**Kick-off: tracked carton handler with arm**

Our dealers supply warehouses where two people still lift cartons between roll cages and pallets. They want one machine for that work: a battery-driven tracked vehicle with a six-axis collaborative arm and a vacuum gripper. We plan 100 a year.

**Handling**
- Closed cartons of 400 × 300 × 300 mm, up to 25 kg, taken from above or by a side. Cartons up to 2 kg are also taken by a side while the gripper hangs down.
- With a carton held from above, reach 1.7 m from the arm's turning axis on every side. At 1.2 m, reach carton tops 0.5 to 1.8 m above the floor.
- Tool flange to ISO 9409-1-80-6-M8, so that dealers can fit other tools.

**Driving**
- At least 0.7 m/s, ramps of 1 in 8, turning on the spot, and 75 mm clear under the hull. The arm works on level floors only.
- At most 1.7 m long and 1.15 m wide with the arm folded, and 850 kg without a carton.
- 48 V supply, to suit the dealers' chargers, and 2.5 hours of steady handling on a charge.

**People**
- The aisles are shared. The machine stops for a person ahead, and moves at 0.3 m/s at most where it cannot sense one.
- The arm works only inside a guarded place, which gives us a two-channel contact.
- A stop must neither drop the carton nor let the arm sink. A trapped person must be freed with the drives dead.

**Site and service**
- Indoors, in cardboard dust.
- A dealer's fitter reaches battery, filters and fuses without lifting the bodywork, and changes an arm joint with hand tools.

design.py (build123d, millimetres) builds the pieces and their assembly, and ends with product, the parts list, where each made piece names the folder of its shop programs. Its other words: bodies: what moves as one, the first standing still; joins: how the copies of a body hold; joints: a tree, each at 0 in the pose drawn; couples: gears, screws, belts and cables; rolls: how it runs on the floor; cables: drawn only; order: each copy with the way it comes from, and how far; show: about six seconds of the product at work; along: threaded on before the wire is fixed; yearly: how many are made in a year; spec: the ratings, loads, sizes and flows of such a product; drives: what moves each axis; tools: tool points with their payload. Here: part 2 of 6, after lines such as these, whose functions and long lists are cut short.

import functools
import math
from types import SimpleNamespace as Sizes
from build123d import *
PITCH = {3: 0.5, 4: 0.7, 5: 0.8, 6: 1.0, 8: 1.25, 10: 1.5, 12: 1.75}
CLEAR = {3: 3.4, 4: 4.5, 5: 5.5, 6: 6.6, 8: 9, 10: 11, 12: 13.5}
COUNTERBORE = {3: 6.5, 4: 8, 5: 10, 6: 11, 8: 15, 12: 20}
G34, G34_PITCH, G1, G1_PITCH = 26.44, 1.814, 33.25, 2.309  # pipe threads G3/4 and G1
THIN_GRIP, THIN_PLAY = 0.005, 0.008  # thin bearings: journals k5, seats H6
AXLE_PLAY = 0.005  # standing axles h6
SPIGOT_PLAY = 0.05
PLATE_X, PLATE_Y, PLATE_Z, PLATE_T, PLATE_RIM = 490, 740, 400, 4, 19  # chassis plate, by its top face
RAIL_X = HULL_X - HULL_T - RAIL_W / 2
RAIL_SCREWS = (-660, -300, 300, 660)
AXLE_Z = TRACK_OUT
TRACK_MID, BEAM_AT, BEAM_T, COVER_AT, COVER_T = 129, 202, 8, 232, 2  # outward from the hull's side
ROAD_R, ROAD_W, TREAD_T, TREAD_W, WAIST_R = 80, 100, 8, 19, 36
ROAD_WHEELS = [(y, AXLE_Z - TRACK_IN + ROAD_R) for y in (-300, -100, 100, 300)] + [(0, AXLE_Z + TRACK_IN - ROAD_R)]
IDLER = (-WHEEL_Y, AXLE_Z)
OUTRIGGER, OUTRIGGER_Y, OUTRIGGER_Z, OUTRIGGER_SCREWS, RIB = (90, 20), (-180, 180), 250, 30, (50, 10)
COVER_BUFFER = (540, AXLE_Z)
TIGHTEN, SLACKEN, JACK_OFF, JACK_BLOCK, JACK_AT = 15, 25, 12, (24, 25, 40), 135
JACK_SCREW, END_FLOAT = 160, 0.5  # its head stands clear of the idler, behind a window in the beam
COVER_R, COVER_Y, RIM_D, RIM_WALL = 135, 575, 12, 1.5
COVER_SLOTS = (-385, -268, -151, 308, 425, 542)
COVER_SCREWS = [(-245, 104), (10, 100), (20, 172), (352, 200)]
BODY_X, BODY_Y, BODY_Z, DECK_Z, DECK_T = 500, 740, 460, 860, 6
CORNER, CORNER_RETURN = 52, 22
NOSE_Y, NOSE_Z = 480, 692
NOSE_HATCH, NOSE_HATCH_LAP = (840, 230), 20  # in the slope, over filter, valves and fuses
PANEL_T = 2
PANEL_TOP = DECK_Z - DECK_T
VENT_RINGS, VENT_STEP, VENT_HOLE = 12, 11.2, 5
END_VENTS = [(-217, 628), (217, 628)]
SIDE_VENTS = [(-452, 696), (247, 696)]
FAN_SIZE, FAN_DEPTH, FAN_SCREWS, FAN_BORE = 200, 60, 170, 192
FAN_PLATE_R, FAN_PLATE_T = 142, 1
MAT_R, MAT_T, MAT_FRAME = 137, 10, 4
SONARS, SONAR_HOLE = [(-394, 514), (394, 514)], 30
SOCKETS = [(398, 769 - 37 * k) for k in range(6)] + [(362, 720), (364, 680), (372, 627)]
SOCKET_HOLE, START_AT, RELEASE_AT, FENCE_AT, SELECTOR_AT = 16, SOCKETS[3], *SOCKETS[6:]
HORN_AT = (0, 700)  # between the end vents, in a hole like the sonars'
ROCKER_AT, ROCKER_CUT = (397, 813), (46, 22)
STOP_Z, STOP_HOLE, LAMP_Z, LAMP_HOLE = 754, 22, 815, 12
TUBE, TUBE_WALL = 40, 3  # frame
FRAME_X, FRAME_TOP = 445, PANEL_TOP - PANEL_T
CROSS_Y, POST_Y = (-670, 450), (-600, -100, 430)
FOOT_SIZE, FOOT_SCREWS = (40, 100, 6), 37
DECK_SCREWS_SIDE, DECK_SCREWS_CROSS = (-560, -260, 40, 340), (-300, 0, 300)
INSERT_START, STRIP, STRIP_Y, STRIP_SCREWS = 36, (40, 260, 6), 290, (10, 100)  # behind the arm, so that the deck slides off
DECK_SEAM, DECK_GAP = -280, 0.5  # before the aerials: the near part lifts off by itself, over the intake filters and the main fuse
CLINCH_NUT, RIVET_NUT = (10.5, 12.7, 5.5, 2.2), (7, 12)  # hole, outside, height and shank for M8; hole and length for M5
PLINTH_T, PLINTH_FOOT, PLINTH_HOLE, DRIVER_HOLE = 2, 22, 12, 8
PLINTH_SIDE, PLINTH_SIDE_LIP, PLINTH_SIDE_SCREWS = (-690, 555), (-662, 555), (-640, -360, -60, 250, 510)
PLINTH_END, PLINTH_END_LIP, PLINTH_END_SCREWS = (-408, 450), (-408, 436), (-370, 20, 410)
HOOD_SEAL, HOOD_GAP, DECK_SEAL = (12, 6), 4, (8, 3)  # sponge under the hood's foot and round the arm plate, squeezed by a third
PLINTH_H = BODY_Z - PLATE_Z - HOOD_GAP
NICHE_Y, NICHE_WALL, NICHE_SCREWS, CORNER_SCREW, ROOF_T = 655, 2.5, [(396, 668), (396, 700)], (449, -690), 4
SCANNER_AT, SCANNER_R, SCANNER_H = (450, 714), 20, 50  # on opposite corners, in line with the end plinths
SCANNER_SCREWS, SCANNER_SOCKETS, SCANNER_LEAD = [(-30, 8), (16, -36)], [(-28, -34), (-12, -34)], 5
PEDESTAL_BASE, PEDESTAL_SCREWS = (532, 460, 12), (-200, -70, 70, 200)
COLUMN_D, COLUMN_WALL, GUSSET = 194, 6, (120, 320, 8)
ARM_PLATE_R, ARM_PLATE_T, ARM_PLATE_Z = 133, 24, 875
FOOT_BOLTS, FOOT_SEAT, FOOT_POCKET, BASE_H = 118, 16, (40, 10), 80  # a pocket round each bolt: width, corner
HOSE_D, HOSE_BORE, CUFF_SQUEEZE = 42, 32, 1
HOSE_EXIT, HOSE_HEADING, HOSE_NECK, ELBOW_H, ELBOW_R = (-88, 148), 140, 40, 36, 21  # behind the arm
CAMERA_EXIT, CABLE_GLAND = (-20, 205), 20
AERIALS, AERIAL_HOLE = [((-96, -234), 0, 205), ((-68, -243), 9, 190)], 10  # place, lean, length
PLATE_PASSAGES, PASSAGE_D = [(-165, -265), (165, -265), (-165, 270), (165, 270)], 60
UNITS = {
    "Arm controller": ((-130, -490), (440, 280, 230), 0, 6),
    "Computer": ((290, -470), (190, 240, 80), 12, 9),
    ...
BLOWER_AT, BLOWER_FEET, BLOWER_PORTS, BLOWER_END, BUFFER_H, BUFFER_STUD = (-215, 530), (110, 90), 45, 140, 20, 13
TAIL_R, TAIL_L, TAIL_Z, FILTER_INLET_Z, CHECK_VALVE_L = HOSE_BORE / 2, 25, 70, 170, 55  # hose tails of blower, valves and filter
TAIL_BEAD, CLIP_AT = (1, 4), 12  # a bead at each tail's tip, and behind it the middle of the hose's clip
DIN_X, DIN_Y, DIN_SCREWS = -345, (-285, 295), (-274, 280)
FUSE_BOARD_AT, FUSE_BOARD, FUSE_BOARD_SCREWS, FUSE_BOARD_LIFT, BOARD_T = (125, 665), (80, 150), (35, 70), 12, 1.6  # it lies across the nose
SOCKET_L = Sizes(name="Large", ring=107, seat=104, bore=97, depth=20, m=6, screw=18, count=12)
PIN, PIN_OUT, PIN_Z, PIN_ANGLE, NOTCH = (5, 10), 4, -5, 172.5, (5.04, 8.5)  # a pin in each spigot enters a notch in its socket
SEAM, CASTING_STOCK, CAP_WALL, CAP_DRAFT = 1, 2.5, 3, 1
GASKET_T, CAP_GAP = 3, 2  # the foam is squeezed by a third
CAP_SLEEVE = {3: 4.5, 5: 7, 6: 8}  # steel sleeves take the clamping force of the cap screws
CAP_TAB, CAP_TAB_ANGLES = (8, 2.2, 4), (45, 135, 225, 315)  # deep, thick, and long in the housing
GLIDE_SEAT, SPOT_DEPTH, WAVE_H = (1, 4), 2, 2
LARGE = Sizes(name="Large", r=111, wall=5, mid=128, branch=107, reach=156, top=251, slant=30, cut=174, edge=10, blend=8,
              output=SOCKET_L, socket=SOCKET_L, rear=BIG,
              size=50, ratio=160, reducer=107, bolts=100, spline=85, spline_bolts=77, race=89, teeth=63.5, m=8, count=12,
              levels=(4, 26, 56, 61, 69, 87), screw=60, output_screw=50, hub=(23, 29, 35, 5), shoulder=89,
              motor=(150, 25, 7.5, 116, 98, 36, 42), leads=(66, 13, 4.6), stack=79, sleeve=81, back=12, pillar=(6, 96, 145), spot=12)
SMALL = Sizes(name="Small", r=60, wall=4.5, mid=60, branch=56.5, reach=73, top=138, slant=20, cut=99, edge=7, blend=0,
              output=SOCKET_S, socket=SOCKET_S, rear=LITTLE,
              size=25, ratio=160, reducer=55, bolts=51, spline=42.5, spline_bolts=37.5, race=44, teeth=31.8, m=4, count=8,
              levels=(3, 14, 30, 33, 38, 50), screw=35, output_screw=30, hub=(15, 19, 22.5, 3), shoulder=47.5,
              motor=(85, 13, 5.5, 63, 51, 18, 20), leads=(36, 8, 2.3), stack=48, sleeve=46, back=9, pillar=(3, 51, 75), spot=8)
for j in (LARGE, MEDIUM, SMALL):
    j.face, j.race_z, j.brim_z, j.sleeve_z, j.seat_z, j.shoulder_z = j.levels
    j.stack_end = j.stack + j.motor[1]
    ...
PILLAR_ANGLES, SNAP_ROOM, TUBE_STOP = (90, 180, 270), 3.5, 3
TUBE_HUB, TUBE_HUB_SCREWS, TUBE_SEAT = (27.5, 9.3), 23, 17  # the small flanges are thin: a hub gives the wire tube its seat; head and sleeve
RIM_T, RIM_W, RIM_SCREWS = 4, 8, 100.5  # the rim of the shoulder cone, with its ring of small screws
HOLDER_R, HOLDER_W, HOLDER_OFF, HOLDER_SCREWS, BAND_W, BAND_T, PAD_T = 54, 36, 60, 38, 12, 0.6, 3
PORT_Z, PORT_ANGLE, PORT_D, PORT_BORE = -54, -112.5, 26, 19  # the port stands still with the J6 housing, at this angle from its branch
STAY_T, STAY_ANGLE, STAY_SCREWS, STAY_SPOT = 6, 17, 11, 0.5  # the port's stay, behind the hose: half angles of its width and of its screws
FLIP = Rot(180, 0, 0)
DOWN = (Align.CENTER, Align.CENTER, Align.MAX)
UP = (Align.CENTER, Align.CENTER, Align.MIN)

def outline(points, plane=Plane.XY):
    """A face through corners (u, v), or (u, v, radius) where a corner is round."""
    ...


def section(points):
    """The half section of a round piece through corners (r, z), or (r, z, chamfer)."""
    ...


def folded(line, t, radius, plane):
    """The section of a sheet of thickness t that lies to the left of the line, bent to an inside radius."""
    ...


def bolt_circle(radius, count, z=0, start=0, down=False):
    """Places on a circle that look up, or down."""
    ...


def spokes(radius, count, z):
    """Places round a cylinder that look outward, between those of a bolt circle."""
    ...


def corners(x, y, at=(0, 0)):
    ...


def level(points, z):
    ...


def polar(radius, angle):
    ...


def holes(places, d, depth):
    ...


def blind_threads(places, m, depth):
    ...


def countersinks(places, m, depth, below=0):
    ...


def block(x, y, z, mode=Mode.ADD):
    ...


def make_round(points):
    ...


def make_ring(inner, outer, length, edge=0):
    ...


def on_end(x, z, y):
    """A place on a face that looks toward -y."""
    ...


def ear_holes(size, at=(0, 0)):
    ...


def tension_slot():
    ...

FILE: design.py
def make_axle():
    """It ends short of the beam, so that its screw clamps spacer, inner rings and sleeve against the shoulder."""
    shoulder, journal, end = TRACK_MID - ROAD_W / 2, 12.5 - AXLE_PLAY, BEAM_AT - END_FLOAT
    with BuildPart() as axle:
        revolve(section([(0, 0), (16.5, 0, 1), (16.5, shoulder, 0.5), (journal, shoulder), (journal, end, 0.8), (0, end)]), Axis.Z)
        blind_threads([FLIP, Pos(0, 0, end)], 12, 25)
    return axle.part


def make_axle_spacer():
    return make_ring(12.55, 16.5, BEAM_AT - TRACK_MID - ROAD_W / 2, 0.5)


def make_bearing_sleeve():
    return make_ring(12.6, 15.5, ROAD_W - 2 * 15, 0.5)


def make_hub_washer():
    return make_ring(CLEAR[12] / 2, 28, 6, 0.5)


BEAM_SCREWS = [(y, OUTRIGGER_Z + k * OUTRIGGER_SCREWS) for y in OUTRIGGER_Y for k in (-1, 1)]


def make_track_beam():
    (near, low), (far, _), top = ROAD_WHEELS[0], ROAD_WHEELS[3], OUTRIGGER_Z + OUTRIGGER[0] / 2 + 5
    start, end = IDLER[0] - 45, COVER_BUFFER[0] + 30
    with BuildPart() as beam:
        extrude(outline([(start, AXLE_Z - 35, 20), (near - 20, low - 38, 40), (far + 20, low - 38, 40), (end, AXLE_Z - 20, 12), (end, AXLE_Z + 20, 12),
                         (OUTRIGGER_Y[1] + 30, top, 40), (OUTRIGGER_Y[0] - 30, top, 40), (start, AXLE_Z + 35, 20)]), amount=BEAM_T, dir=(0, 0, 1))
        with BuildSketch():
            add(tension_slot())
            with Locations((-355, AXLE_Z), (-90, AXLE_Z + 8), (110, AXLE_Z - 8), (270, AXLE_Z + 8)):
                SlotOverall(120, 56)
        extrude(amount=BEAM_T, mode=Mode.SUBTRACT)
        holes(level(ROAD_WHEELS + BEAM_SCREWS, BEAM_T), CLEAR[12], BEAM_T)
        holes(level(COVER_SCREWS + [COVER_BUFFER], BEAM_T), 8, BEAM_T)
    return beam.part


def make_jack_block():
    with BuildPart() as jack:
        Box(JACK_BLOCK[2], JACK_BLOCK[1], JACK_BLOCK[0], align=UP)
        holes([Pos(0, JACK_BLOCK[1] / 2, JACK_OFF) * Rot(-90, 0, 0)], 10, JACK_BLOCK[1])
    return jack.part


def make_track_cover():
    with BuildPart() as cover:
        with BuildSketch():
            with Locations((0, AXLE_Z)):
                SlotCenterToCenter(2 * COVER_Y, 2 * COVER_R - RIM_D)
            for y in COVER_SLOTS:
                add(outline([(y + dy, AXLE_Z + dz) for dy, dz in ((-5, 76), (-5, 2), (-43, -70), (-32, -70), (5, 0), (5, 76))]), mode=Mode.SUBTRACT)
            for ring, radius in enumerate((26, 47, 68, 89)):  # the round vent over the idler
                for k in range(4):
                    SlotArc(CenterArc((-COVER_Y, AXLE_Z), radius, 45 * ring + 90 * k + 17, 56), 8, mode=Mode.SUBTRACT)
            for ring in range(1, 5):  # the pierced vent over the sprocket
                with Locations((COVER_Y + 60, AXLE_Z)):
                    with PolarLocations(13 * ring, 6 * ring):
                        Circle(3, mode=Mode.SUBTRACT)
        extrude(amount=COVER_T)
        holes(level(COVER_SCREWS, COVER_T), CLEAR[8], COVER_T)
    return cover.part


def make_cover_rim():
    """Half of the rolled edge: a U of round tube."""
    r = COVER_R - RIM_D / 2
    with BuildPart() as rim:
        with BuildLine() as path:
            Line((0, -r), (COVER_Y, -r))
            CenterArc((COVER_Y, 0), r, -90, 180)
            Line((COVER_Y, r), (0, r))
        with BuildSketch(Plane.YZ):
            with Locations((-r, 0)):
                Circle(RIM_D / 2)
                Circle(RIM_D / 2 - RIM_WALL, mode=Mode.SUBTRACT)
        sweep(path=path.line)
    return rim.part


# ================================================================ chassis plate, pedestal and frame
PLINTH_WEB_X, PLINTH_WEB_Y = (edge - PLINTH_FOOT - PLATE_T for edge in (PLATE_X + PLINTH_T, PLATE_Y))
POSTS_AT = [(side * FRAME_X, y) for side in (-1, 1) for y in POST_Y]
FOOT_HOLES = [(x, y + k * FOOT_SCREWS) for x, y in POSTS_AT for k in (-1, 1)]
NUT_HOLES = FOOT_HOLES + corners(*BLOWER_FEET, BLOWER_AT)
PLINTH_HOLES = [(s * x, s * y) for s in (1, -1) for x, y in
                [(PLINTH_WEB_X + PLINTH_HOLE, y) for y in PLINTH_SIDE_SCREWS] + [(x, -PLINTH_WEB_Y - PLINTH_HOLE) for x in PLINTH_END_SCREWS]]
SCANNERS = [Rot(0, 0, turn) * Pos(*SCANNER_AT, PLATE_Z) for turn in (180, 0)]
SCANNER_HOLES = [(s * (SCANNER_AT[0] + x), s * (SCANNER_AT[1] + y)) for s in (1, -1) for x, y in SCANNER_SCREWS]
CORNER_HOLES = [(s * x, s * y) for s in (1, -1) for x, y in NICHE_SCREWS + [CORNER_SCREW]]
FUSE_BOARD_SEAT = Pos(*FUSE_BOARD_AT) * Rot(0, 0, 90)
RAIL_HOLES = [(side * RAIL_X, y) for side in (-1, 1) for y in RAIL_SCREWS]
PEDESTAL_HOLES = [(side * RAIL_X, y) for side in (-1, 1) for y in PEDESTAL_SCREWS]
DECK_HOLES = [(s * FRAME_X, y) for s in (-1, 1) for y in DECK_SCREWS_SIDE] + [(x, y) for y in CROSS_Y for x in DECK_SCREWS_CROSS]
SLOT_X = ARM_PLATE_R + 2
STRIP_HOLES = [at for side in (-1, 1) for at in corners(*STRIP_SCREWS, (side * SLOT_X, STRIP_Y))] + corners(*STRIP_SCREWS[::-1], (0, DECK_SEAM))


def fuse_board_screws(z, seat=Location()):
    return [seat * Pos(i * FUSE_BOARD_SCREWS[0], k * FUSE_BOARD_SCREWS[1], z) for i in (-1, 1) for k in (-1, 0, 1)]


def make_chassis_plate():
    bend = 2 * PLATE_T
    with BuildPart() as plate:
        for half, other, plane in ((PLATE_X, PLATE_Y, Plane.XZ), (PLATE_Y, PLATE_X, Plane.YZ)):
            line = [(half, -PLATE_RIM), (half, 0), (-half, 0), (-half, -PLATE_RIM)]
            extrude(folded(line, PLATE_T, PLATE_T, plane), amount=other - bend, both=True)
        holes(level(RAIL_HOLES, 0), CLEAR[8], PLATE_T)
        holes(level(PEDESTAL_HOLES, 0), CLEAR[12], PLATE_T)
        holes(level(NUT_HOLES, 0), CLINCH_NUT[0], PLATE_T)
        fixings = [p for at, size, *_ in UNITS.values() for p in ear_holes(size, at)] + [(DIN_X, y) for y in DIN_SCREWS]
        holes(level(PLINTH_HOLES + CORNER_HOLES + SCANNER_HOLES + fixings, 0), 4, PLATE_T)
        holes(fuse_board_screws(0, FUSE_BOARD_SEAT), 3, PLATE_T)
        holes(level(PLATE_PASSAGES, 0), PASSAGE_D, PLATE_T)
    return plate.part


def make_pedestal_base():
    width, length, thick = PEDESTAL_BASE
    with BuildPart() as base:
        with BuildSketch():
            RectangleRounded(width, length, 12)
            Circle(70, mode=Mode.SUBTRACT)
            with Locations(*corners(135, 135)):
                Circle(55, mode=Mode.SUBTRACT)
        extrude(amount=thick)
        holes(level(PEDESTAL_HOLES, thick), CLEAR[12], thick)
    return base.part


COLUMN_L = ARM_PLATE_Z - ARM_PLATE_T - PLATE_Z - PEDESTAL_BASE[2]
COLUMN_PORT, COLUMN_HOLE = Pos(0, 0, 120) * Rot(0, 0, -135) * Pos(COLUMN_D / 2, 0) * Rot(0, 90, 0), 25


def make_column():
    with BuildPart() as column:
        Cylinder(COLUMN_D / 2, COLUMN_L, align=UP)
        Cylinder(COLUMN_D / 2 - COLUMN_WALL, COLUMN_L, align=UP, mode=Mode.SUBTRACT)
        holes([COLUMN_PORT], COLUMN_HOLE, 2 * COLUMN_WALL)  # for the arm's cable
    return column.part


def make_gusset():
    width, height, thick = GUSSET
    with BuildPart() as gusset:
        extrude(outline([(12, 0), (width, 0), (width, 15), (15, height), (0, height), (0, 12)]), amount=thick / 2, both=True)
    return gusset.part


def foot_dowels(z, down=False):
    return bolt_circle(FOOT_BOLTS, 2, z, 0, down)


def make_arm_plate():
    with BuildPart() as plate:
        Cylinder(ARM_PLATE_R, ARM_PLATE_T, align=DOWN)
        holes([Location()], 60, ARM_PLATE_T)
        holes(bolt_circle(FOOT_BOLTS, 8, start=22.5), 12, ARM_PLATE_T)
        holes(foot_dowels(0), 8, ARM_PLATE_T)
    return plate.part


SIDE_RAIL, CROSS_RAIL = (CROSS_Y[0] - 10, CROSS_Y[1] + TUBE / 2), (TUBE / 2 - FRAME_X, FRAME_X - TUBE / 2)
POST_LENGTH = FRAME_TOP - TUBE - PLATE_Z - FOOT_SIZE[2]


def make_frame_tube(start, end, screws=()):
    """Square tube along y, its top face on z = 0."""
    with BuildPart() as tube:
        with BuildSketch(Plane.XZ.offset(-start)):
            with Locations((0, -TUBE / 2)):
                RectangleRounded(TUBE, TUBE, 2 * TUBE_WALL)
                RectangleRounded(TUBE - 2 * TUBE_WALL, TUBE - 2 * TUBE_WALL, TUBE_WALL, mode=Mode.SUBTRACT)
        extrude(amount=start - end)
        if screws:
            holes([Pos(0, y) for y in screws], RIVET_NUT[0], TUBE_WALL)
    return tube.part


def make_tube_plug():
    with BuildPart() as plug:  # its ribs are drawn as a plain shank
        for side, corner, length in ((TUBE, 2 * TUBE_WALL, 3), (TUBE - 2 * TUBE_WALL + 0.08, TUBE_WALL, -12)):
            with BuildSketch():
                RectangleRounded(side, side, corner)
            extrude(amount=length)
        Box(TUBE - 12, TUBE - 12, 12, align=DOWN, mode=Mode.SUBTRACT)
    return plug.part


def make_frame_foot():
    with BuildPart() as foot:
        with BuildSketch():
            RectangleRounded(*FOOT_SIZE[:2], 4)
        extrude(amount=FOOT_SIZE[2])
        holes(level([(0, k * FOOT_SCREWS) for k in (-1, 0, 1)], FOOT_SIZE[2]), CLEAR[8], FOOT_SIZE[2])
    return foot.part


def make_plinth(span, lip, screws):
    """A channel along y, open toward +x. Its upper lip carries the hood's seal, which covers the holes for the screwdriver."""
    with BuildPart() as plinth:
        line = [(PLINTH_FOOT, PLINTH_H), (0, PLINTH_H), (0, 0), (PLINTH_FOOT, 0)]
        extrude(folded(line, PLINTH_T, PLINTH_T, Plane.XZ.offset(-span[0])), amount=span[1] - span[0], dir=(0, 1, 0))
        for ends in zip(span, lip):
            if ends[0] != ends[1]:  # room for the corner's roof
                block((0, PLINTH_FOOT), sorted(ends), (PLINTH_H - ROOF_T, PLINTH_H), Mode.SUBTRACT)
        holes(level([(PLINTH_HOLE, y) for y in screws], PLINTH_T), CLEAR[4], PLINTH_T)
        holes(level([(PLINTH_HOLE, y) for y in screws], PLINTH_H), DRIVER_HOLE, PLINTH_T)
    return plinth.part


def make_plinth_seal(lip):
    with BuildPart() as seal:
        block((PLINTH_HOLE - HOOD_SEAL[0] / 2, PLINTH_HOLE + HOOD_SEAL[0] / 2), lip, (0, HOOD_SEAL[1]))
    return seal.part


# The roofs of the corners end under the hood's chamfer; at its square corners they still reach under its flanges.
NICHE_X, NICHE_SIDE = -PLINTH_END[0], PLINTH_WEB_X + PLINTH_T
NICHE_INSIDE = [(NICHE_X, NICHE_Y), (NICHE_SIDE - NICHE_WALL, NICHE_Y), (NICHE_SIDE - NICHE_WALL, PLINTH_SIDE[1])]
NICHE_ROOF = NICHE_INSIDE + [(BODY_X, PLINTH_SIDE[1]), (BODY_X, BODY_Y - CORNER), (BODY_X - CORNER, BODY_Y), (NICHE_X, BODY_Y)]
NICHE_LEADS = [(SCANNER_AT[0] + x, SCANNER_AT[1] + y) for x, y in SCANNER_SOCKETS]
CORNER_X, CORNER_Y = PLINTH_WEB_X - 3, 3 - PLINTH_WEB_Y
CORNER_INSIDE = [(PLINTH_END[1] - 2, CORNER_Y), (CORNER_X, PLINTH_SIDE[0] + 1)]
CORNER_ROOF = [(PLINTH_END_LIP[1], CORNER_Y), (PLINTH_END_LIP[1], -BODY_Y), (BODY_X - CORNER, -BODY_Y), (BODY_X, CORNER - BODY_Y),
               (BODY_X, PLINTH_SIDE_LIP[0]), (CORNER_X, PLINTH_SIDE_LIP[0])] + CORNER_INSIDE[::-1]


def make_scanner_niche():
    """It shuts the bay behind and above a corner's scanner. Its places are those on the chassis plate."""
    end, wall, (near, far) = PLINTH_WEB_Y + PLINTH_T, NICHE_WALL, NICHE_LEADS
    with BuildPart() as niche:
        extrude(outline(NICHE_INSIDE + [(NICHE_SIDE, PLINTH_SIDE[1]), (NICHE_SIDE, NICHE_Y + wall), (NICHE_X + wall, NICHE_Y + wall), (NICHE_X + wall, end), (NICHE_X, end)]),
                amount=PLINTH_H, dir=(0, 0, 1))
        extrude(outline(NICHE_ROOF, Plane.XY.offset(PLINTH_H)), amount=ROOF_T, dir=(0, 0, -1))
        block((NICHE_SCREWS[0][0] - 8, NICHE_X), (NICHE_SCREWS[0][1] - 8, NICHE_SCREWS[1][1] + 8), (0, ROOF_T))  # foot
        holes(level(NICHE_SCREWS, ROOF_T), CLEAR[4], ROOF_T)
        with BuildSketch(Plane.XY.offset(PLINTH_H)):
            SlotCenterPoint(((near[0] + far[0]) / 2, near[1]), far, 16)  # the leads' plugs pass it
        extrude(amount=-ROOF_T, mode=Mode.SUBTRACT)
    return niche.part


def make_plinth_corner():
    """It shuts the gap between two plinths, and reaches behind their ends."""
    (x, y), lap = (PLINTH_END[1], PLINTH_SIDE[0]), 10
    outside = [(x - lap, CORNER_Y), (x - lap, -PLINTH_WEB_Y), (x, -PLINTH_WEB_Y), (x, -PLINTH_WEB_Y - PLINTH_T),
               (PLINTH_WEB_X + PLINTH_T, y), (PLINTH_WEB_X, y), (PLINTH_WEB_X, y + lap), (CORNER_X, y + lap)]
    with BuildPart() as corner:
        extrude(outline(outside + CORNER_INSIDE[::-1]), amount=PLINTH_H, dir=(0, 0, 1))
        extrude(outline(CORNER_ROOF, Plane.XY.offset(PLINTH_H)), amount=ROOF_T, dir=(0, 0, -1))
        extrude(outline(outside + [(x - lap, y + lap, 4)]), amount=ROOF_T, dir=(0, 0, 1))  # foot
        holes([Pos(*CORNER_SCREW, ROOF_T)], CLEAR[4], ROOF_T)
    return corner.part


def make_roof_seal(roof, leads=()):
    with BuildPart() as seal:
        extrude(outline(roof), amount=HOOD_SEAL[1], dir=(0, 0, 1))
        if leads:
            holes(level(leads, HOOD_SEAL[1]), SCANNER_LEAD, HOOD_SEAL[1])
    return seal.part


# ================================================================ hood and deck
BEND = 2 * PANEL_T  # outside radius
FLANGE_X, SKIRT = BODY_X - CORNER - 9, 30
CORNER_FACE = Pos(BODY_X - CORNER / 2, CORNER / 2 - BODY_Y) * Rot(0, 0, 45) * Rot(90, 0, 0)
NOSE_SLOPE = math.atan2(PANEL_TOP - NOSE_Z, BODY_Y - NOSE_Y)
SLOPE_FACE = Pos(0, (NOSE_Y + BODY_Y) / 2, (NOSE_Z + PANEL_TOP) / 2) * Rot(-math.degrees(NOSE_SLOPE), 0, 0)
NOSE_HATCH_SCREWS = [(i * (NOSE_HATCH[0] + NOSE_HATCH_LAP) / 2, k * (NOSE_HATCH[1] + NOSE_HATCH_LAP) / 2) for i in (-1, 0, 1) for k in (-1, 1)]


def vent_holes(centres, keep_clear=()):
    points = [(x + u, y + v) for x, y in centres for ring in range(VENT_RINGS + 1) for k in range(6 * ring or 1)
              for u, v in [polar(VENT_STEP * ring, 60 * k / (ring or 1))]]
    return [p for p in points if all(math.dist(p, q) > 10 for q in keep_clear)]


def fan_screws():
    return [p for at in SIDE_VENTS for p in corners(FAN_SCREWS / 2, FAN_SCREWS / 2, at)]


def make_end_panel():
    def face(points):
        return [on_end(x, z, -BODY_Y) for x, z in points]

    half = [(BODY_X - CORNER, -BODY_Y), (BODY_X, CORNER - BODY_Y), (BODY_X, CORNER + CORNER_RETURN - BODY_Y)]
    with BuildPart() as panel:
        plan = [(-x, y) for x, y in half[::-1]] + half
        extrude(folded(plan, PANEL_T, PANEL_T, Plane.XY.offset(BODY_Z)), amount=PANEL_TOP - BODY_Z, dir=(0, 0, 1))
        for z in (BODY_Z, PANEL_TOP):  # reliefs beside the flanges
            block((-FLANGE_X - 3, FLANGE_X + 3), (-BODY_Y, BEND - BODY_Y), (z - BEND - 2, z + BEND + 2), Mode.SUBTRACT)
        line = [(CROSS_Y[0] + 15, PANEL_TOP), (-BODY_Y, PANEL_TOP), (-BODY_Y, BODY_Z), (SKIRT - BODY_Y, BODY_Z)]
        extrude(folded(line, PANEL_T, PANEL_T, Plane.YZ), amount=FLANGE_X, both=True)
        holes(level([(x, CROSS_Y[0]) for x in DECK_SCREWS_CROSS], PANEL_TOP), CLEAR[6], PANEL_T)
        holes(face(SONARS + [HORN_AT]), SONAR_HOLE + 0.4, PANEL_T)
        holes(face(SOCKETS), SOCKET_HOLE + 0.4, PANEL_T)
        holes([Pos(0, 0, STOP_Z) * CORNER_FACE], STOP_HOLE + 0.4, PANEL_T)
        holes([Pos(0, 0, LAMP_Z) * CORNER_FACE], LAMP_HOLE + 0.4, PANEL_T)
        with Locations(*face([ROCKER_AT])):
            Box(*ROCKER_CUT, PANEL_T, align=DOWN, mode=Mode.SUBTRACT)
        holes(face(vent_holes(END_VENTS)), VENT_HOLE, PANEL_T)
    return panel.part


@functools.cache
def make_right_panel():
    def face(points):
        return [Pos(BODY_X, y, z) * Rot(0, 90, 0) for y, z in points]

    start, low, high = CORNER + CORNER_RETURN - BODY_Y, BODY_Z + BEND, PANEL_TOP - BEND
    shoulder = NOSE_Y + BEND / math.tan(NOSE_SLOPE)
    with BuildPart() as panel:
        extrude(outline([(start, low), (BODY_Y, low), (BODY_Y, NOSE_Z), (shoulder, high), (start, high)], Plane.YZ.offset(BODY_X)), amount=PANEL_T, dir=(-1, 0, 0))
        top = [(BODY_X, high - 10), (BODY_X, PANEL_TOP), (FRAME_X - 15, PANEL_TOP)]
        extrude(folded(top, PANEL_T, PANEL_T, Plane.XZ.offset(-CROSS_Y[0] - 16)), amount=NOSE_Y - CROSS_Y[0] - 20, dir=(0, 1, 0))
        bottom = [(BODY_X - SKIRT, BODY_Z), (BODY_X, BODY_Z), (BODY_X, low + 10)]
        extrude(folded(bottom, PANEL_T, PANEL_T, Plane.XZ.offset(-start)), amount=BODY_Y - BEND - start, dir=(0, 1, 0))
        holes(level([(FRAME_X, y) for y in DECK_SCREWS_SIDE], PANEL_TOP), CLEAR[6], PANEL_T)
        holes(face(fan_screws()), CLEAR[5], PANEL_T)
        holes(face(vent_holes(SIDE_VENTS, fan_screws())), VENT_HOLE, PANEL_T)
    return panel.part


def make_left_panel():
    with BuildPart() as panel:
        add(mirror(make_right_panel(), Plane.YZ, mode=Mode.PRIVATE))
    return panel.part


def make_nose_panel():
    inside = BODY_X - PANEL_T
    with BuildPart() as panel:
        line = [(BODY_Y - SKIRT, BODY_Z), (BODY_Y, BODY_Z), (BODY_Y, NOSE_Z), (NOSE_Y, PANEL_TOP), (CROSS_Y[1] - 15, PANEL_TOP)]
        extrude(folded(line, PANEL_T, PANEL_T, Plane.YZ), amount=inside, both=True)
        for side in (-1, 1):  # room for the side panels' flanges
            block(sorted((side * (FRAME_X - 16), side * BODY_X)), (0, NOSE_Y - 3), (NOSE_Z, DECK_Z), Mode.SUBTRACT)
            block(sorted((side * (BODY_X - SKIRT - 1), side * BODY_X)), (0, BODY_Y - BEND), (BODY_Z, BODY_Z + BEND), Mode.SUBTRACT)
        holes(level([(x, CROSS_Y[1]) for x in DECK_SCREWS_CROSS], PANEL_TOP), CLEAR[6], PANEL_T)
        holes([Pos(x, BODY_Y, z) * Rot(-90, 0, 0) for x, z in SONARS], SONAR_HOLE + 0.4, PANEL_T)
        with BuildSketch(Plane(SLOPE_FACE)):
            RectangleRounded(*NOSE_HATCH, 10)
        extrude(amount=-PANEL_T, mode=Mode.SUBTRACT)
        holes([SLOPE_FACE * p for p in level(NOSE_HATCH_SCREWS, 0)], RIVET_NUT[0], PANEL_T)
    return panel.part


def make_nose_hatch():
    with BuildPart() as hatch:
        with BuildSketch():
            RectangleRounded(*[size + 2 * NOSE_HATCH_LAP for size in NOSE_HATCH], 8)
        extrude(amount=PANEL_T)
        holes(level(NOSE_HATCH_SCREWS, PANEL_T), CLEAR[5], PANEL_T)
    return hatch.part


def in_insert(at):
    return abs(at[0]) < SLOT_X and at[1] > 0


def in_lid(at):
    return at[1] < DECK_SEAM


def in_deck(at):
    return not (in_insert(at) or in_lid(at))


def make_deck():
    half = [(BODY_X, DECK_SEAM, 1), (BODY_X, NOSE_Y, 3)]
    with BuildPart() as deck:
        extrude(outline(half + [(-x, y, r) for x, y, r in half[::-1]]), amount=DECK_T, dir=(0, 0, -1))
        holes([Location()], 2 * SLOT_X, DECK_T)
        block((-SLOT_X, SLOT_X), (0, NOSE_Y), (-DECK_T, 0), Mode.SUBTRACT)
        holes([Pos(*at) for at, _, _ in AERIALS], AERIAL_HOLE + 0.4, DECK_T)
        countersinks(level(filter(in_deck, DECK_HOLES + STRIP_HOLES), 0), 5, DECK_T)
    return deck.part


def make_deck_lid():
    """Nothing is fixed to it."""
    half = [(BODY_X - CORNER, -BODY_Y, 4), (BODY_X, CORNER - BODY_Y, 4), (BODY_X, DECK_SEAM - DECK_GAP, 1)]
    with BuildPart() as lid:
        extrude(outline(half + [(-x, y, r) for x, y, r in half[::-1]]), amount=DECK_T, dir=(0, 0, -1))
        countersinks(level(filter(in_lid, DECK_HOLES + STRIP_HOLES), 0), 5, DECK_T)
    return lid.part


def make_deck_insert():
    with BuildPart() as insert:
        block((DECK_GAP - SLOT_X, SLOT_X - DECK_GAP), (INSERT_START, NOSE_Y), (-DECK_T, 0))
        holes([Location()], 2 * SLOT_X, DECK_T)
        holes([Pos(*HOSE_EXIT)], HOSE_NECK + 0.4, DECK_T)
        holes([Pos(*CAMERA_EXIT)], CABLE_GLAND + 0.4, DECK_T)
        countersinks(level([at for at in DECK_HOLES + STRIP_HOLES if in_insert(at)], 0), 5, DECK_T)
    return insert.part


def make_deck_strip():
    with BuildPart() as strip:
        with BuildSketch():
            RectangleRounded(*STRIP[:2], 4)
        extrude(amount=-STRIP[2])
        holes(level(corners(*STRIP_SCREWS), 0), 5, STRIP[2])
    return strip.part


# ================================================================ bought equipment of the body
def make_panel_part(thread, depth, front, bore=0):
    """A device that sits in a round hole: its threaded neck below z = 0, and the half section of its front."""
    return make_round([(bore, -depth), (thread / 2, -depth), (thread / 2, 0), *front, (bore, front[-1][1])])


def make_stop_collar():
    with BuildPart() as collar:
        revolve(section([(0, -28), (STOP_HOLE / 2, -28), (STOP_HOLE / 2, 0), (34, 0), (33, 26), (29, 26), (28, 5), (8.05, 5), (8.05, -10), (0, -10)]), Axis.Z)
        with Locations((0, 0, 28)):
            Box(80, 22, 24, mode=Mode.SUBTRACT)  # finger gaps
    return collar.part


def make_rocker_frame():
    width, height = ROCKER_CUT
    with BuildPart() as frame:
        Box(width + 10, height + 6, 3, align=UP)
        Box(width - 0.2, height - 0.2, 24, align=DOWN)
        with Locations((0, 0, -PANEL_T - 0.1)):
            Box(width + 1, 8, 3, align=DOWN)  # catches
    return frame.part


def make_rocker():
    with BuildPart() as rocker:
        extrude(outline([(-16, 3), (16, 3), (16, 10), (0, 6), (-16, 5)], Plane.XZ), amount=8, both=True)
    return rocker.part


def make_aerial(lean, length):
    with BuildPart() as aerial:
        add(make_panel_part(AERIAL_HOLE, 16, [(9, 0), (8, 24)]))
        with Locations(Pos(0, 0, 20) * Rot(0, lean, 0)):
            Cone(6.5, 3, length, align=UP)
    return aerial.part


def make_fan():
    with BuildPart() as fan:
        with BuildSketch():
            RectangleRounded(FAN_SIZE, FAN_SIZE, 14)
            Circle(FAN_BORE / 2, mode=Mode.SUBTRACT)
        extrude(amount=-FAN_DEPTH)
        Cylinder(38, FAN_DEPTH, align=DOWN)
        with Locations(*bolt_circle(67, 4, 3 - FAN_DEPTH)):
            Box(64, 8, 6)  # struts
        with Locations(*[p * Rot(35, 0, 0) for p in bolt_circle(60, 7, -27)]):
            Box(58, 48, 2)  # blades, drawn as one with the frame
        holes(level(corners(FAN_SCREWS / 2, FAN_SCREWS / 2), 0), 5, 14)
    return fan.part


def make_fan_plate():
    """It shuts the rim of a side vent, which is wider than its fan, so that no air comes back in there past the filters."""
    with BuildPart() as plate:
        with BuildSketch():
            Circle(FAN_PLATE_R)
            Circle(FAN_BORE / 2, mode=Mode.SUBTRACT)
        extrude(amount=FAN_PLATE_T)
        holes(level(corners(FAN_SCREWS / 2, FAN_SCREWS / 2), FAN_PLATE_T), CLEAR[5], FAN_PLATE_T)
    return plate.part


def make_filter_mat():
    with BuildPart() as mat:
        Cylinder(MAT_R, MAT_T, align=UP)
    return mat.part


def make_scanner():
    """Its head stands on the z axis; the sockets lie under the beam, in the blind quarter."""
    with BuildPart() as scanner:
        extrude(outline([(-38, -44, 6), (24, -44, 6), (24, 18, 6), (-38, 18, 6)]), amount=4, dir=(0, 0, 1))
        block((-36, 2), (-42, -12), (0, 22))
        revolve(section([(0, 0), (SCANNER_R - 2, 0), (SCANNER_R - 2, 24), (SCANNER_R, SCANNER_H - 6), (SCANNER_R, SCANNER_H, 2), (0, SCANNER_H)]), Axis.Z)
        holes(level(SCANNER_SCREWS, 4), CLEAR[4], 4)
    return scanner.part


def unit_foot(size):
    Box(size[0] + 30, size[1], 3, align=UP)
    holes(level(ear_holes(size), 3), CLEAR[4], 3)


def tail_section(start):
    rise, length = TAIL_BEAD
    return [(0, start), (TAIL_R, start), (TAIL_R, TAIL_L - length - rise), (TAIL_R + rise, TAIL_L - length), (TAIL_R - rise, TAIL_L), (0, TAIL_L)]


def hose_tails(*places):
    """From inside a wall outward along z."""
    tail = make_round(tail_section(-5))
    with Locations(*places):
        add(tail)


def make_hose_cuff():
    """The smooth end that is moulded onto a hose; it stretches over the tail's bead."""
    return make_ring(TAIL_R, HOSE_D / 2, TAIL_L, 0.5)


def make_hose_clip():
    """Drawn tight on a hose's cuff."""
    radius, worm = (HOSE_D - CUFF_SQUEEZE) / 2, 4
    with BuildPart() as clip:
        Cylinder(radius + BAND_T, BAND_W)
        with Locations(Pos(-radius - worm - 0.3, 0) * Rot(90, 0, 0)):
            Cylinder(worm, 5 * worm)  # worm housing
        Cylinder(radius, BAND_W, mode=Mode.SUBTRACT)
    return clip.part


def make_unit(size, fins, plugs):
    """A case with sockets that look along +y, on a foot plate with four holes."""
    width, length, height = size
    with BuildPart() as unit:
        unit_foot(size)
        Box(width, length, height, align=UP)
        with Locations(*[(width * ((k + 0.5) / plugs - 0.5), length / 2, height / 2) for k in range(plugs)]):
            Box(min(24, width / plugs - 6), 20, 14)
        if fins:
            with Locations(*[(width * ((k + 0.5) / fins - 0.5), 0, height) for k in range(fins)]):
                Box(width / fins / 2, length, 24, mode=Mode.SUBTRACT)
    return unit.part


FILTER_R = UNITS["Vacuum filter"][1][0] / 2
FILTER_TAILS = Pos(-FILTER_R, 0, TAIL_Z) * Rot(0, -90, 0) * Rot(0, 0, 180), Pos(0, -FILTER_R, FILTER_INLET_Z) * Rot(0, 0, -90) * Rot(0, 90, 0)


def make_vacuum_filter(size):
    """Both hoses go to the drum, so that the lid comes off by its knob."""
    radius, height = size[0] / 2, size[2]
    with BuildPart() as drum:
        unit_foot(size)
        revolve(section([(0, 0), (radius - 2, 0), (radius - 2, height - 14), (radius, height - 14), (radius, height, 3), (8, height), (8, height + 8),
                         (22, height + 8), (22, height + 20, 3), (0, height + 20)]), Axis.Z)
        hose_tails(*FILTER_TAILS)
    return drum.part


VALVE_PORT = Pos(-UNITS["Changeover valve"][1][0] / 2, 0, TAIL_Z) * Rot(0, -90, 0)
VALVE_TAIL = Pos(UNITS["Changeover valve"][1][0] / 2, 0, TAIL_Z) * Rot(0, 90, 0)
CHECK_VALVE_TAIL = Pos(0, 0, CHECK_VALVE_L) * Rot(0, 0, 180)
RELIEF_PORT = Pos(BLOWER_END - 19, BLOWER_PORTS, TAIL_Z - BUFFER_H + 34)
BLOWER_TAIL = Pos(BLOWER_END, BLOWER_PORTS, TAIL_Z - BUFFER_H) * Rot(0, 90, 0)
ELBOW_TAILS = Pos(0, 0, -14) * FLIP, Pos(ELBOW_R, 0, ELBOW_H) * Rot(0, 90, 0)


def make_changeover_valve(size):
    _, length, height = size
    with BuildPart() as valve:
        unit_foot(size)
        Box(*size, align=UP)
        hose_tails(VALVE_TAIL)
        with Locations(Pos(0, 0, TAIL_Z) * Rot(90, 0, 0)):
            Cylinder(24, length / 2 + 40, align=UP)  # silencer on the vent
        holes([VALVE_PORT], G1, 18)
        with Locations((0, 0, height)):
            Cylinder(26, 55, align=UP)  # solenoid
    return valve.part


def make_check_valve():
    with BuildPart() as valve:
        revolve(section([(0, -14), (G1 / 2, -14, 1), (G1 / 2, 0), (24, 0, 2), (24, CHECK_VALVE_L, 6), (0, CHECK_VALVE_L)]), Axis.Z)
        hose_tails(CHECK_VALVE_TAIL)
    return valve.part


def make_relief_valve():
    return make_round([(0, -12), (G34 / 2, -12, 1), (G34 / 2, 0), (17, 0), (17, 22, 3), (0, 22)])


def make_hose_elbow():
    """Its upper tail looks along +x, and swivels; it is drawn in one piece"""
    with BuildPart() as elbow:
        add(make_panel_part(HOSE_NECK, 14, [(27, 0), (27, 6), (ELBOW_R, 6), (ELBOW_R, ELBOW_H)]))
        with Locations((0, 0, ELBOW_H)):
            Sphere(ELBOW_R + 1)
        hose_tails(*ELBOW_TAILS)
        with Locations(Pos(0, 0, ELBOW_H) * Rot(0, 90, 0)):
            Cylinder(ELBOW_R - 1, ELBOW_R, align=UP)
    return elbow.part


def make_blower():
    """A side channel blower with its shaft along x."""
    with BuildPart() as blower:
        Box(2 * BLOWER_FEET[0] + 30, 2 * BLOWER_FEET[1] + 30, 5, align=UP)
        Box(120, 90, 90, align=UP)
        with Locations(Pos(0, 0, 150) * Rot(0, 90, 0)):
            add(make_round([(0, -150), (66, -150, 8), (66, 10), (125, 10, 22), (125, 85, 22), (50, 85), (50, 100), (0, 100)]))
        with Locations(*[Pos(40, y, TAIL_Z - BUFFER_H) * Rot(0, 90, 0) for y in (-BLOWER_PORTS, BLOWER_PORTS)]):
            Cylinder(26, BLOWER_END - 40, align=UP)  # silencers on outlet and inlet
        hose_tails(BLOWER_TAIL)
        with Locations(RELIEF_PORT):
            Cylinder(17, 34, align=DOWN)
        holes([RELIEF_PORT], G34, 16)
        holes(level(corners(*BLOWER_FEET), 5), CLEAR[8], 5)
    return blower.part

def make_buffer():
    return make_round([(0, -BUFFER_STUD), (4, -BUFFER_STUD), (4, 0), (15, 0), (15, BUFFER_H), (4, BUFFER_H), (4, BUFFER_H - 10), (0, BUFFER_H - 10)])


def make_clinch_nut():
    """It hangs under z = 0, its shank in the sheet."""
    hole, outside, height, shank = CLINCH_NUT
    return make_round([(4, -height), (outside / 2, -height, 0.4), (outside / 2, 0), (hole / 2 + 0.02, 0), (hole / 2 + 0.02, shank), (4, shank)])


def make_rivet_nut():
    hole, length = RIVET_NUT
    return make_round([(2.5, -length), (hole / 2 + 0.02, -length, 0.4), (hole / 2 + 0.02, 0), (2.8, 0), (2.8, -5), (2.5, -5)])  # before its bulge is drawn up


def make_grommet(hole, wall, bore):
    lip, barb = hole / 2 + 4, 0.54 * hole
    return make_round([(bore / 2, -wall - 3), (hole / 2, -wall - 3), (barb, -wall - 1), (barb, -wall), (hole / 2, -wall), (hole / 2, 0), (lip, 0), (lip, 3), (bore / 2, 3)])


def make_din_rail():
    half = [(12.5, 0), (13.5, 0), (13.5, 6.5), (17.5, 6.5), (17.5, 7.5), (12.5, 7.5), (12.5, 1)]  # EN 60715, 35 x 7.5
    with BuildPart() as rail:
        extrude(outline(half[1:] + [(-x, z) for x, z in half[:0:-1]], Plane.XZ.offset(-DIN_Y[0])), amount=DIN_Y[1] - DIN_Y[0], dir=(0, 1, 0))
        holes([Pos(0, y, 1) for y in DIN_SCREWS], CLEAR[4], 1)
    return rail.part


def din_terminal(width, ways, side, way):
    return 35 * side, width * ((way + 0.5) / ways - 0.5)


def make_din_unit(width, height, ways):
    with BuildPart() as unit:
        block((-45, 45), (-width / 2, width / 2), (3, 0.6 * height))
        block((-25, 25), (-width / 2, width / 2), (3, height))
        block((-17.55, 17.55), (-width, width), (6.45, 7.5), Mode.SUBTRACT)
        block((-16, 16), (-width, width), (0, 7), Mode.SUBTRACT)
        holes(level([din_terminal(width, ways, side, k) for side in (-1, 1) for k in range(ways)], 0.6 * height), 7, 6)
    return unit.part


def make_fuse_board():
    with BuildPart() as board:
        Box(*FUSE_BOARD, BOARD_T, align=UP)
        holes(fuse_board_screws(BOARD_T), 3.2, BOARD_T)
    return board.part


# ================================================================ sockets and spigots
def socket_screws(s, radius):
    """Round a socket whose face is z = 0 and whose body lies below."""
    return spokes(radius, s.count, -s.depth / 2)


def socket_section(s):
    """Up the ring's seat, over the face and down the bore."""
    return [(s.seat, -s.depth), (s.seat, 0, 0.5), (s.bore, 0, 0.5), (s.bore, -s.depth)]


def socket_holes(s, place=Location()):
    countersinks([place * p for p in socket_screws(s, s.seat)], s.m, s.seat - s.bore + 1, below=0.5)
    with Locations(place * Rot(0, 0, PIN_ANGLE) * Pos((s.bore + s.seat) / 2, 0)):
        Box(s.seat - s.bore + 2, *NOTCH, align=DOWN, mode=Mode.SUBTRACT)


def machine_socket(s, place):
    """Cuts face, seat, bore and screw holes into a casting."""
    over = 2 * CASTING_STOCK
    with Locations(place):
        add(make_round([(0, over), (s.ring + over, over), (s.ring + over, -s.depth), (s.seat, -s.depth), (s.seat, 0, 0.5),
                        (s.bore, 0, 0.5), (s.bore, -s.depth), (0, -s.depth)]), mode=Mode.SUBTRACT)
    socket_holes(s, place)


def spigot_section(s):
    """From its end up to the shoulder on z = 0."""
    return [(s.bore - SPIGOT_PLAY, 1 - s.depth, 0.8), (s.bore - SPIGOT_PLAY, 0)]


def spigot_pin(s, out=0):
    """So far outside the spigot, looking outward."""
    return Rot(0, 0, PIN_ANGLE) * Pos(s.bore + out, 0, PIN_Z) * Rot(0, 90, 0)


def spigot_holes(s, place=Location()):
    blind_threads([place * p for p in socket_screws(s, s.bore)], s.m, s.screw + s.bore - s.seat + 0.5 + 2 * PITCH[s.m])
    holes([place * spigot_pin(s)], PIN[0], PIN[1] - PIN_OUT + 1)


def rim_screws(z):
    return bolt_circle(RIM_SCREWS, SOCKET_L.count, z)


# ================================================================ joint
def branch_face(j):
    return Pos(j.reach, 0, j.mid) * Rot(0, 90, 0)


def cap_plane(j):
    return Plane(Pos(0, 0, j.cut) * Rot(0, -j.slant, 0))


@functools.cache
def housing_outside(name):
    """The casting's outside with its stock, before the cap's slant is cut."""
    j = JOINT_SIZES[name]
    with BuildPart() as outside:
        with Locations((0, 0, -CASTING_STOCK)):
            Cylinder(j.r, j.top + 10, align=UP, rotation=(0, 0, 180))
        with Locations(branch_face(j) * Pos(0, 0, CASTING_STOCK)):
            Cylinder(j.branch, j.reach + CASTING_STOCK, align=DOWN)
        if j.blend:
            fillet(outside.edges().filter_by(GeomType.BSPLINE), j.blend)
        if j.socket.ring > j.branch:
            with Locations(branch_face(j) * Pos(0, 0, CASTING_STOCK)):
                Cylinder(j.socket.ring, j.socket.depth + CASTING_STOCK - 0.5, align=DOWN)
    return outside.part


@functools.cache
def housing_room(name):
    """What the core leaves free: the barrel with its shoulder, and the branch."""
    j, stock = JOINT_SIZES[name], CASTING_STOCK
    s, front = j.socket, j.reducer - stock
    root = j.branch - j.wall if j.blend else s.bore - stock
    with BuildPart() as room:
        with Locations(branch_face(j)):
            add(make_round([(0, stock), (s.bore - stock, stock), (s.bore - stock, -s.depth - 2),
                            (root, -s.depth - 12), (root, -j.reach), (0, -j.reach)]))
        Cylinder(j.r, j.shoulder_z, align=UP, mode=Mode.SUBTRACT, rotation=(0, 0, 180))
        revolve(Rot(0, 0, 180) * outline([(0, -stock), (front, -stock), (front, j.seat_z - stock, stock), (j.shoulder, j.seat_z - stock), (j.shoulder, j.shoulder_z),
                                          (j.r - j.wall, j.shoulder_z, 3 * (j.blend > 0)), (j.r - j.wall, j.top), (0, j.top)], Plane.XZ), Axis.Z)
    return room.part


def reducer_screws(j, z):
    return bolt_circle(j.bolts, j.count, z, 180 / j.count, down=True)


def pillar_places(j, z):
    return [Rot(0, 0, angle) * Pos(j.pillar[1], 0, z) for angle in PILLAR_ANGLES]


def stay_screws(radius, z=0):
    """In the small housing's thick shoulder, either side of a reducer's screw; x is the way of the hose's port."""
    return [Rot(0, 0, k * STAY_SCREWS) * Pos(radius, 0, z + (SMALL.seat_z + SMALL.shoulder_z) / 2) * Rot(0, 90, 0) for k in (-1, 1)]


def make_housing(j):
    with BuildPart() as housing:
        add(housing_outside(j.name))
        split(bisect_by=cap_plane(j), keep=Keep.BOTTOM)
        add(housing_room(j.name), mode=Mode.SUBTRACT)
        revolve(Rot(0, 0, 180) * section([(0, -5), (j.r + 5, -5), (j.r + 5, 0), (j.reducer + GLIDE_SEAT[0], 0, 0.5), (j.reducer + GLIDE_SEAT[0], GLIDE_SEAT[1]),
                                          (j.reducer, GLIDE_SEAT[1], 0.3), (j.reducer, j.seat_z), (0, j.seat_z)]), Axis.Z, mode=Mode.SUBTRACT)
        machine_socket(j.socket, branch_face(j))
        if j is LARGE:
            blind_threads([branch_face(j) * p for p in rim_screws(0)], 3, 8)
        if j is SMALL:
            blind_threads([Rot(0, 0, PORT_ANGLE) * p for p in stay_screws(j.r)], 4, 8)
        holes(reducer_screws(j, j.seat_z), j.m, j.shoulder_z - j.seat_z)
        holes(pillar_places(j, j.shoulder_z), j.pillar[0], j.shoulder_z - j.seat_z)
        holes(pillar_places(j, j.shoulder_z), j.spot, SPOT_DEPTH)
    return housing.part


def cap_seat(j):
    """The level under the heads of the cap's screws."""
    return j.pillar_top + CAP_WALL


def cap_section(j, inset):
    top, slope = j.top - inset, math.tan(math.radians(CAP_DRAFT))
    return outline([(0, top), (j.r - inset - slope * (top - j.cut), top, j.edge - inset), (j.r - inset + slope * j.cut, 0), (0, 0)], Plane.XZ)


def cap_ribs(j, reach, height, mode):
    """Their ends dip into the housing as tabs, which take a knock off the pillars."""
    (depth, thick, dip), edge = CAP_TAB, j.r - j.wall - 1
    for angle in CAP_TAB_ANGLES:
        start = j.cut + polar(edge, angle)[0] * math.tan(math.radians(j.slant)) - dip
        foot = Rot(0, 0, angle) * Pos(edge - depth, 0, start) * outline([(0, -thick / 2), (depth + reach, -thick / 2), (depth + reach, thick / 2), (0, thick / 2)])
        extrude(foot, amount=height or j.top - start, dir=(0, 0, 1), taper=-CAP_DRAFT / 2, mode=mode)


def cap_hollow(j):
    """The room in the cap, between its ribs and bosses, and their screw holes. A boss that stands clear of the wall has a rib to it."""
    m = j.pillar[0]
    boss = COUNTERBORE[m] + 4
    clear = j.r - CAP_WALL - j.pillar[1] - boss / 2 > 3
    with BuildPart() as hollow:
        revolve(cap_section(j, CAP_WALL), Axis.Z)
        with BuildSketch(*pillar_places(j, j.pillar_top)):
            Circle(boss / 2)
            Rectangle(30, 1.5 if clear else boss, align=(Align.MIN, Align.CENTER))
        extrude(amount=j.top - j.pillar_top, taper=-CAP_DRAFT, mode=Mode.SUBTRACT)
        with Locations(*pillar_places(j, j.pillar_top)):
            Cylinder(CAP_SLEEVE[m] / 2 + 0.1, CAP_WALL, align=UP)
        cap_ribs(j, 10, None, Mode.SUBTRACT)
    return hollow.part


def make_cap(j):
    bore, depth = COUNTERBORE[j.pillar[0]] / 2, j.top - cap_seat(j)
    with BuildPart() as cap:
        revolve(cap_section(j, 0), Axis.Z)
        add(cap_hollow(j), mode=Mode.SUBTRACT)
        split(bisect_by=cap_plane(j).offset(CAP_GAP), keep=Keep.TOP)
        cap_ribs(j, 0, 12, Mode.ADD)
        with Locations(*pillar_places(j, cap_seat(j))):
            Cone(bore, bore + depth * math.tan(math.radians(CAP_DRAFT)), depth, align=UP, mode=Mode.SUBTRACT)
    return cap.part


def make_gasket(j):
    stretch = 1 / math.cos(math.radians(j.slant))
    with BuildPart() as gasket:
        with BuildSketch():
            Ellipse((j.r - 0.5) * stretch, j.r - 0.5)
            Ellipse((j.r - j.wall) * stretch, j.r - j.wall, mode=Mode.SUBTRACT)
        extrude(amount=GASKET_T)
    return gasket.part


def output_seat(j):
    """The level under the heads of the output flange's screws."""
    return j.face - j.m - 2


def flange_end(j):
    return 1 - j.output.depth - SEAM


def tube_stop(j):
    """The wire tube's seat, from its mouth down to a lip whose wide chamfer spares the wires."""
    (outside, inside), end = j.rear.tube, flange_end(j)
    return [(outside + 0.05, end + TUBE_STOP), (inside, end + TUBE_STOP), (inside, end, 1.5)]


def hub_screws(z):
    return bolt_circle(TUBE_HUB_SCREWS, 3, z, down=True)


def make_output_flange(j):
    """Its z is the joint's. The larger ones seat the wire tube themselves, the small one takes a hub."""
    s, (_, bearing, width), end = j.output, j.rear.bearing, flange_end(j)
    seat, floor = bearing / 2 + THIN_PLAY, j.face - width - WAVE_H  # the bearing floats on a wave spring
    head, sleeve = TUBE_HUB[0], TUBE_HUB[1] + 0.2
    middle = [(sleeve, end + TUBE_STOP), (head, end + TUBE_STOP), (head, end, 0.3)] if j is SMALL else tube_stop(j)
    with BuildPart() as flange:
        revolve(section([(s.bore - SPIGOT_PLAY, end, 0.8), (s.bore - SPIGOT_PLAY, -SEAM), (j.reducer - 2.5, -SEAM), (j.reducer - 2.5, j.face + 2, 0.5),
                         (j.spline, j.face + 2, 0.3), (j.spline, j.face), (seat, j.face, 0.3), (seat, floor), (middle[0][0], floor, 0.3)] + middle), Axis.Z)
        places = bolt_circle(j.spline_bolts, j.count, end, down=True)
        holes(places, CLEAR[j.m], j.face - end)
        holes(places, COUNTERBORE[j.m], output_seat(j) - end)
        spigot_holes(s, Pos(0, 0, -SEAM))
        if j is SMALL:
            blind_threads(hub_screws(end + TUBE_STOP), 3, 8)
    return flange.part


def make_tube_hub():
    """Its head is centred in the small output flange; its sleeve reaches into the motor shaft."""
    end, (head, sleeve), seat = flange_end(SMALL), TUBE_HUB, tube_stop(SMALL)
    back, mouth = end + TUBE_STOP, end + TUBE_STOP + TUBE_SEAT
    with BuildPart() as hub:
        revolve(section([(head - 0.02, end), (head - 0.02, back, 0.5), (sleeve, back), (sleeve, mouth, 0.3), (seat[0][0], mouth, 0.3)] + seat), Axis.Z)
        countersinks(hub_screws(end), 3, TUBE_STOP)
    return hub.part


def make_circular_spline(j):
    with BuildPart() as spline:
        revolve(section([(j.teeth + 0.3, j.face), (j.spline, j.face, 0.3), (j.spline, j.race_z), (j.teeth + 0.3, j.race_z)]), Axis.Z)
        holes(bolt_circle(j.spline_bolts, j.count, j.race_z), CLEAR[j.m], j.race_z - j.face)
    return spline.part


def make_roller_ring(j, outer):
    """A ring of the crossed roller bearing; the rollers are drawn as one with the inner ring."""
    middle, roller = (j.race_z + j.brim_z) / 2, j.size / 8
    gap = 0.05 if outer else 0
    race = [(j.race + gap, middle - roller), (j.race + gap + roller * 0.7, middle), (j.race + gap, middle + roller)]
    with BuildPart() as ring:
        if outer:
            revolve(section([(j.race + gap, j.brim_z), (j.reducer - 0.03, j.brim_z), (j.reducer - 0.03, j.race_z), (j.race + gap, j.race_z)] + race), Axis.Z)
            holes(reducer_screws(j, j.race_z), CLEAR[j.m], j.brim_z - j.race_z)
        else:
            revolve(section([(j.race, j.brim_z - 1), (j.teeth + 2, j.brim_z - 1), (j.teeth + 2, j.race_z), (j.race, j.race_z)] + race), Axis.Z)
            holes(bolt_circle(j.spline_bolts, j.count, j.race_z, down=True), j.m, j.brim_z - 1 - j.race_z)
    return ring.part


def make_flexspline(j):
    with BuildPart() as hat:
        revolve(section([(j.teeth - 0.8, j.face + 1), (j.teeth + 0.25, j.face + 1), (j.teeth + 0.25, j.race_z), (j.teeth, j.race_z), (j.teeth, j.sleeve_z - 1.6),
                         (j.race + 1, j.sleeve_z - 1.6), (j.race + 1, j.brim_z), (j.reducer - 0.03, j.brim_z), (j.reducer - 0.03, j.sleeve_z), (j.race + 1, j.sleeve_z),
                         (j.race + 1, j.sleeve_z - 0.8), (j.teeth - 0.8, j.sleeve_z - 0.8)]), Axis.Z)
        holes(reducer_screws(j, j.brim_z), CLEAR[j.m], j.sleeve_z - j.brim_z)
    return hat.part


def generator_screws(j, z):
    return bolt_circle(j.hub[1], 4, z, down=True)


def make_wave_generator(j):
    """The cam with its flexible bearing, drawn round."""
    bore, _, collar, m = j.hub
    with BuildPart() as generator:
        revolve(section([(bore, j.face + m + 2), (collar, j.face + m + 2), (collar, j.face + 1.5), (j.teeth - 0.85, j.face + 1.5, 0.5),
                         (j.teeth - 0.85, j.race_z, 0.5), (bore, j.race_z, 0.3)]), Axis.Z)
        holes(generator_screws(j, j.face), CLEAR[m], j.race_z)
    return generator.part


def brake_end(j):
    return j.back_z + j.rear.brake[1]


def snap_groove(j):
    """Its radius, and its two ends."""
    return j.rear.snap[0], j.back_z, j.back_z + j.rear.snap[2] + 0.05
